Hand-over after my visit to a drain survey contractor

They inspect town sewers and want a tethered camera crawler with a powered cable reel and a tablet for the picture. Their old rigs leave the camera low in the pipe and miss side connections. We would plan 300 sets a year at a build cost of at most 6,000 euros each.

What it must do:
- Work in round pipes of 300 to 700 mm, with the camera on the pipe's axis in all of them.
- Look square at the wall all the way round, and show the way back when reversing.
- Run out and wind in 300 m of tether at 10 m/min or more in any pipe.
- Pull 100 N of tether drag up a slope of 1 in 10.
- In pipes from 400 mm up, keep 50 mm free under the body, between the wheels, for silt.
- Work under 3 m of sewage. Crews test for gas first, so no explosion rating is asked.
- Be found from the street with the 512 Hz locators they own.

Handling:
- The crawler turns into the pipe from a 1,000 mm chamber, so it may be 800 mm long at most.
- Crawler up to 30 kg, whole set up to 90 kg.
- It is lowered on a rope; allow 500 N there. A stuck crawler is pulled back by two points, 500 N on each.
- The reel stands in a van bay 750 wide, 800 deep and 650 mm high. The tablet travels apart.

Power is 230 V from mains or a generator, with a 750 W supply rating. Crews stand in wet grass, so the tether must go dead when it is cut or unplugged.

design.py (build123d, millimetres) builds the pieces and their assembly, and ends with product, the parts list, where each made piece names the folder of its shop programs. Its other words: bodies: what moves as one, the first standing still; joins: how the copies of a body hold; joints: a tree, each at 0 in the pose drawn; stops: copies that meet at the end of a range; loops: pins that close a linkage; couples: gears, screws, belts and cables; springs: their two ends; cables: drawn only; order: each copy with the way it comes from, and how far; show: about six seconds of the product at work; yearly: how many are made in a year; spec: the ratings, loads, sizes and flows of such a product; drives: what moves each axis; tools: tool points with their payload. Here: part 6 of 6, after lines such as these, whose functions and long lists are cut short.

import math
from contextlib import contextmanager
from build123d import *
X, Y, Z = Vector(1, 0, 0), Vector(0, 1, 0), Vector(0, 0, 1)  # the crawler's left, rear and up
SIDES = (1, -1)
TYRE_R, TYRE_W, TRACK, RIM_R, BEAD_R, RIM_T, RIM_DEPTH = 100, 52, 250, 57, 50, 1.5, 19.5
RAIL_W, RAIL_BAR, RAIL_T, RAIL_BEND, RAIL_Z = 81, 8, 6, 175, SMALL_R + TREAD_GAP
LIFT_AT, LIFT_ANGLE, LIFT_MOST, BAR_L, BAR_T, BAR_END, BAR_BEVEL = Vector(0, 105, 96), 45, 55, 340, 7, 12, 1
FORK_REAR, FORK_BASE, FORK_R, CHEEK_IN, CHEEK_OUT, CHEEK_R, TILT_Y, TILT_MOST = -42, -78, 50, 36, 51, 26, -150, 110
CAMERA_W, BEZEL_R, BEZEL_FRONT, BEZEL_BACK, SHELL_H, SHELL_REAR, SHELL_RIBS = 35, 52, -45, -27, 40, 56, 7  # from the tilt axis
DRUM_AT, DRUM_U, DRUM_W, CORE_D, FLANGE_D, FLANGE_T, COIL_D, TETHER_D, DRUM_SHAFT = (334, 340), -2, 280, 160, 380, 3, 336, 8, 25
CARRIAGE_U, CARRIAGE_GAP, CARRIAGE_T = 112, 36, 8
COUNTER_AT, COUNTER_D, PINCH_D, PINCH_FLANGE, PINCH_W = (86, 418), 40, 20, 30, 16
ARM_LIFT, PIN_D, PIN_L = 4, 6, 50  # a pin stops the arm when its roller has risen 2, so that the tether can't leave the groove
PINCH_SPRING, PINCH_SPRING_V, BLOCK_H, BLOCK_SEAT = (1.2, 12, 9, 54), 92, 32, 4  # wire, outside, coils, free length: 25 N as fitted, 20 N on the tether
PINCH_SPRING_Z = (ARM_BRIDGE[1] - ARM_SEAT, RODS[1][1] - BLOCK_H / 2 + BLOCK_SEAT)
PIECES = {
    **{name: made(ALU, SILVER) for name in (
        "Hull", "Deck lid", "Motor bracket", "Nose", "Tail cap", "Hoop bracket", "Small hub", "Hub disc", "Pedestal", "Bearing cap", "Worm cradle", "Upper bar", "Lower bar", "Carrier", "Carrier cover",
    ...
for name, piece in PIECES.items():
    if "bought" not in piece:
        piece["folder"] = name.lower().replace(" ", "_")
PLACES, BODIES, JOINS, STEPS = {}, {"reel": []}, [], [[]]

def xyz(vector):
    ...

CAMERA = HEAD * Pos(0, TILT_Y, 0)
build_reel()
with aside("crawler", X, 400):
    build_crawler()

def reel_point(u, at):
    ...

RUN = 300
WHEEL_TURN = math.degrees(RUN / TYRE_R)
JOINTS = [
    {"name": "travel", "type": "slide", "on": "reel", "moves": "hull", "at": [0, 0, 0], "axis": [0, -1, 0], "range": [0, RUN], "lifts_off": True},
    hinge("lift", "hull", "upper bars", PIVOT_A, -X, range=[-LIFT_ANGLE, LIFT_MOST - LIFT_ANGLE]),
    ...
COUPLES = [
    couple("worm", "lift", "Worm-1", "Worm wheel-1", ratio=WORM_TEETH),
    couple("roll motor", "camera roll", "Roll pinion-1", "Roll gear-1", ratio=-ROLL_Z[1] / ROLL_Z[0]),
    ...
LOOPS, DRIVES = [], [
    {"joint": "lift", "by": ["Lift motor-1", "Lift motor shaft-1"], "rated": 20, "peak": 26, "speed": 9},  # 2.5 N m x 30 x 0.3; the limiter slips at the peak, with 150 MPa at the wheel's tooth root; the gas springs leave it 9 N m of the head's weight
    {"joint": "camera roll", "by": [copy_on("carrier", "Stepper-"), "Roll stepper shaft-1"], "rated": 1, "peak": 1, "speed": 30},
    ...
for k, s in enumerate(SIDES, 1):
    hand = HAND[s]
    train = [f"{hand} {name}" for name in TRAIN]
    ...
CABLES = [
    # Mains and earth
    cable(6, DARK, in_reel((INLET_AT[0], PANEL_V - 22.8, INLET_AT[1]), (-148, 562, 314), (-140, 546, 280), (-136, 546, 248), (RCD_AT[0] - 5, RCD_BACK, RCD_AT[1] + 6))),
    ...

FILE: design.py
product = {
    "name": "Sewer inspection crawler with 300 m cable reel and tablet",
    "yearly": 300,
    "pieces": PIECES,
    "bodies": BODIES,
    "joins": JOINS,
    "joints": JOINTS,
    "loops": LOOPS,
    "couples": COUPLES,
    "stops": [{"joint": "camera tilt", "at": s * TILT_MOST, "between": ["Stop finger-1", f"Stop pin-{k}"]} for k, s in enumerate(SIDES, 1)]
             + [{"joint": "pinch arm", "at": -ARM_LIFT, "between": ["Pinch arm-1", "Carriage pin-1"]}],
    "springs": [{"copy": "Pinch spring-1", **{end: [body, xyz(reel_point(CARRIAGE_U, (PINCH_SPRING_V, z)))] for end, body, z in zip(("from", "to"), ("pinch arm", "carriage"), PINCH_SPRING_Z)}}],
    "drives": DRIVES,
    "tools": [{"on": "Bezel-1", "at": xyz(CAMERA.position + Y * BEZEL_FRONT), "payload_kg": 0}],  # it carries nothing but its own camera
    "cables": CABLES,
    "order": STEPS[0],
    "show": [
        {"light": True, "seconds": 0.3},
        {"move": {"lift": -LIFT_ANGLE}, "seconds": 1.1},
        {"move": {"travel": RUN, "left drive": WHEEL_TURN, "right drive": WHEEL_TURN, "drum": math.degrees(2 * RUN / COIL_D), "counter wheel": math.degrees(2 * RUN / COUNTER_D)}, "seconds": 1.6},
        {"move": {"camera tilt": 70}, "seconds": 0.5},
        {"move": {"camera roll": 360}, "seconds": 1.3},
        {"move": {"lift": 0}, "seconds": 1.1},
        {"move": {"camera tilt": -70}, "seconds": 0.7},
        {"move": {"camera tilt": 0}, "seconds": 0.4},
    ],
    "spec": {
        "grams": 71000,
        "volts": 230, "watts": 750,
        "loads": [{"on": f"Tow eye-{k}", "newtons": 500, "way": [0, 1, 0]} for k in (1, 2)]  # pulling a stuck crawler free
                 + [{"on": "Rear hoop-1", "newtons": 500, "way": [0, 1, 0], "at": [0, RAIL_BEND + RAIL_W - RAIL_BAR, TYRE_R + RAIL_Z + RAIL_T / 2]}],  # twice its weight on the lowering rope
    },
}
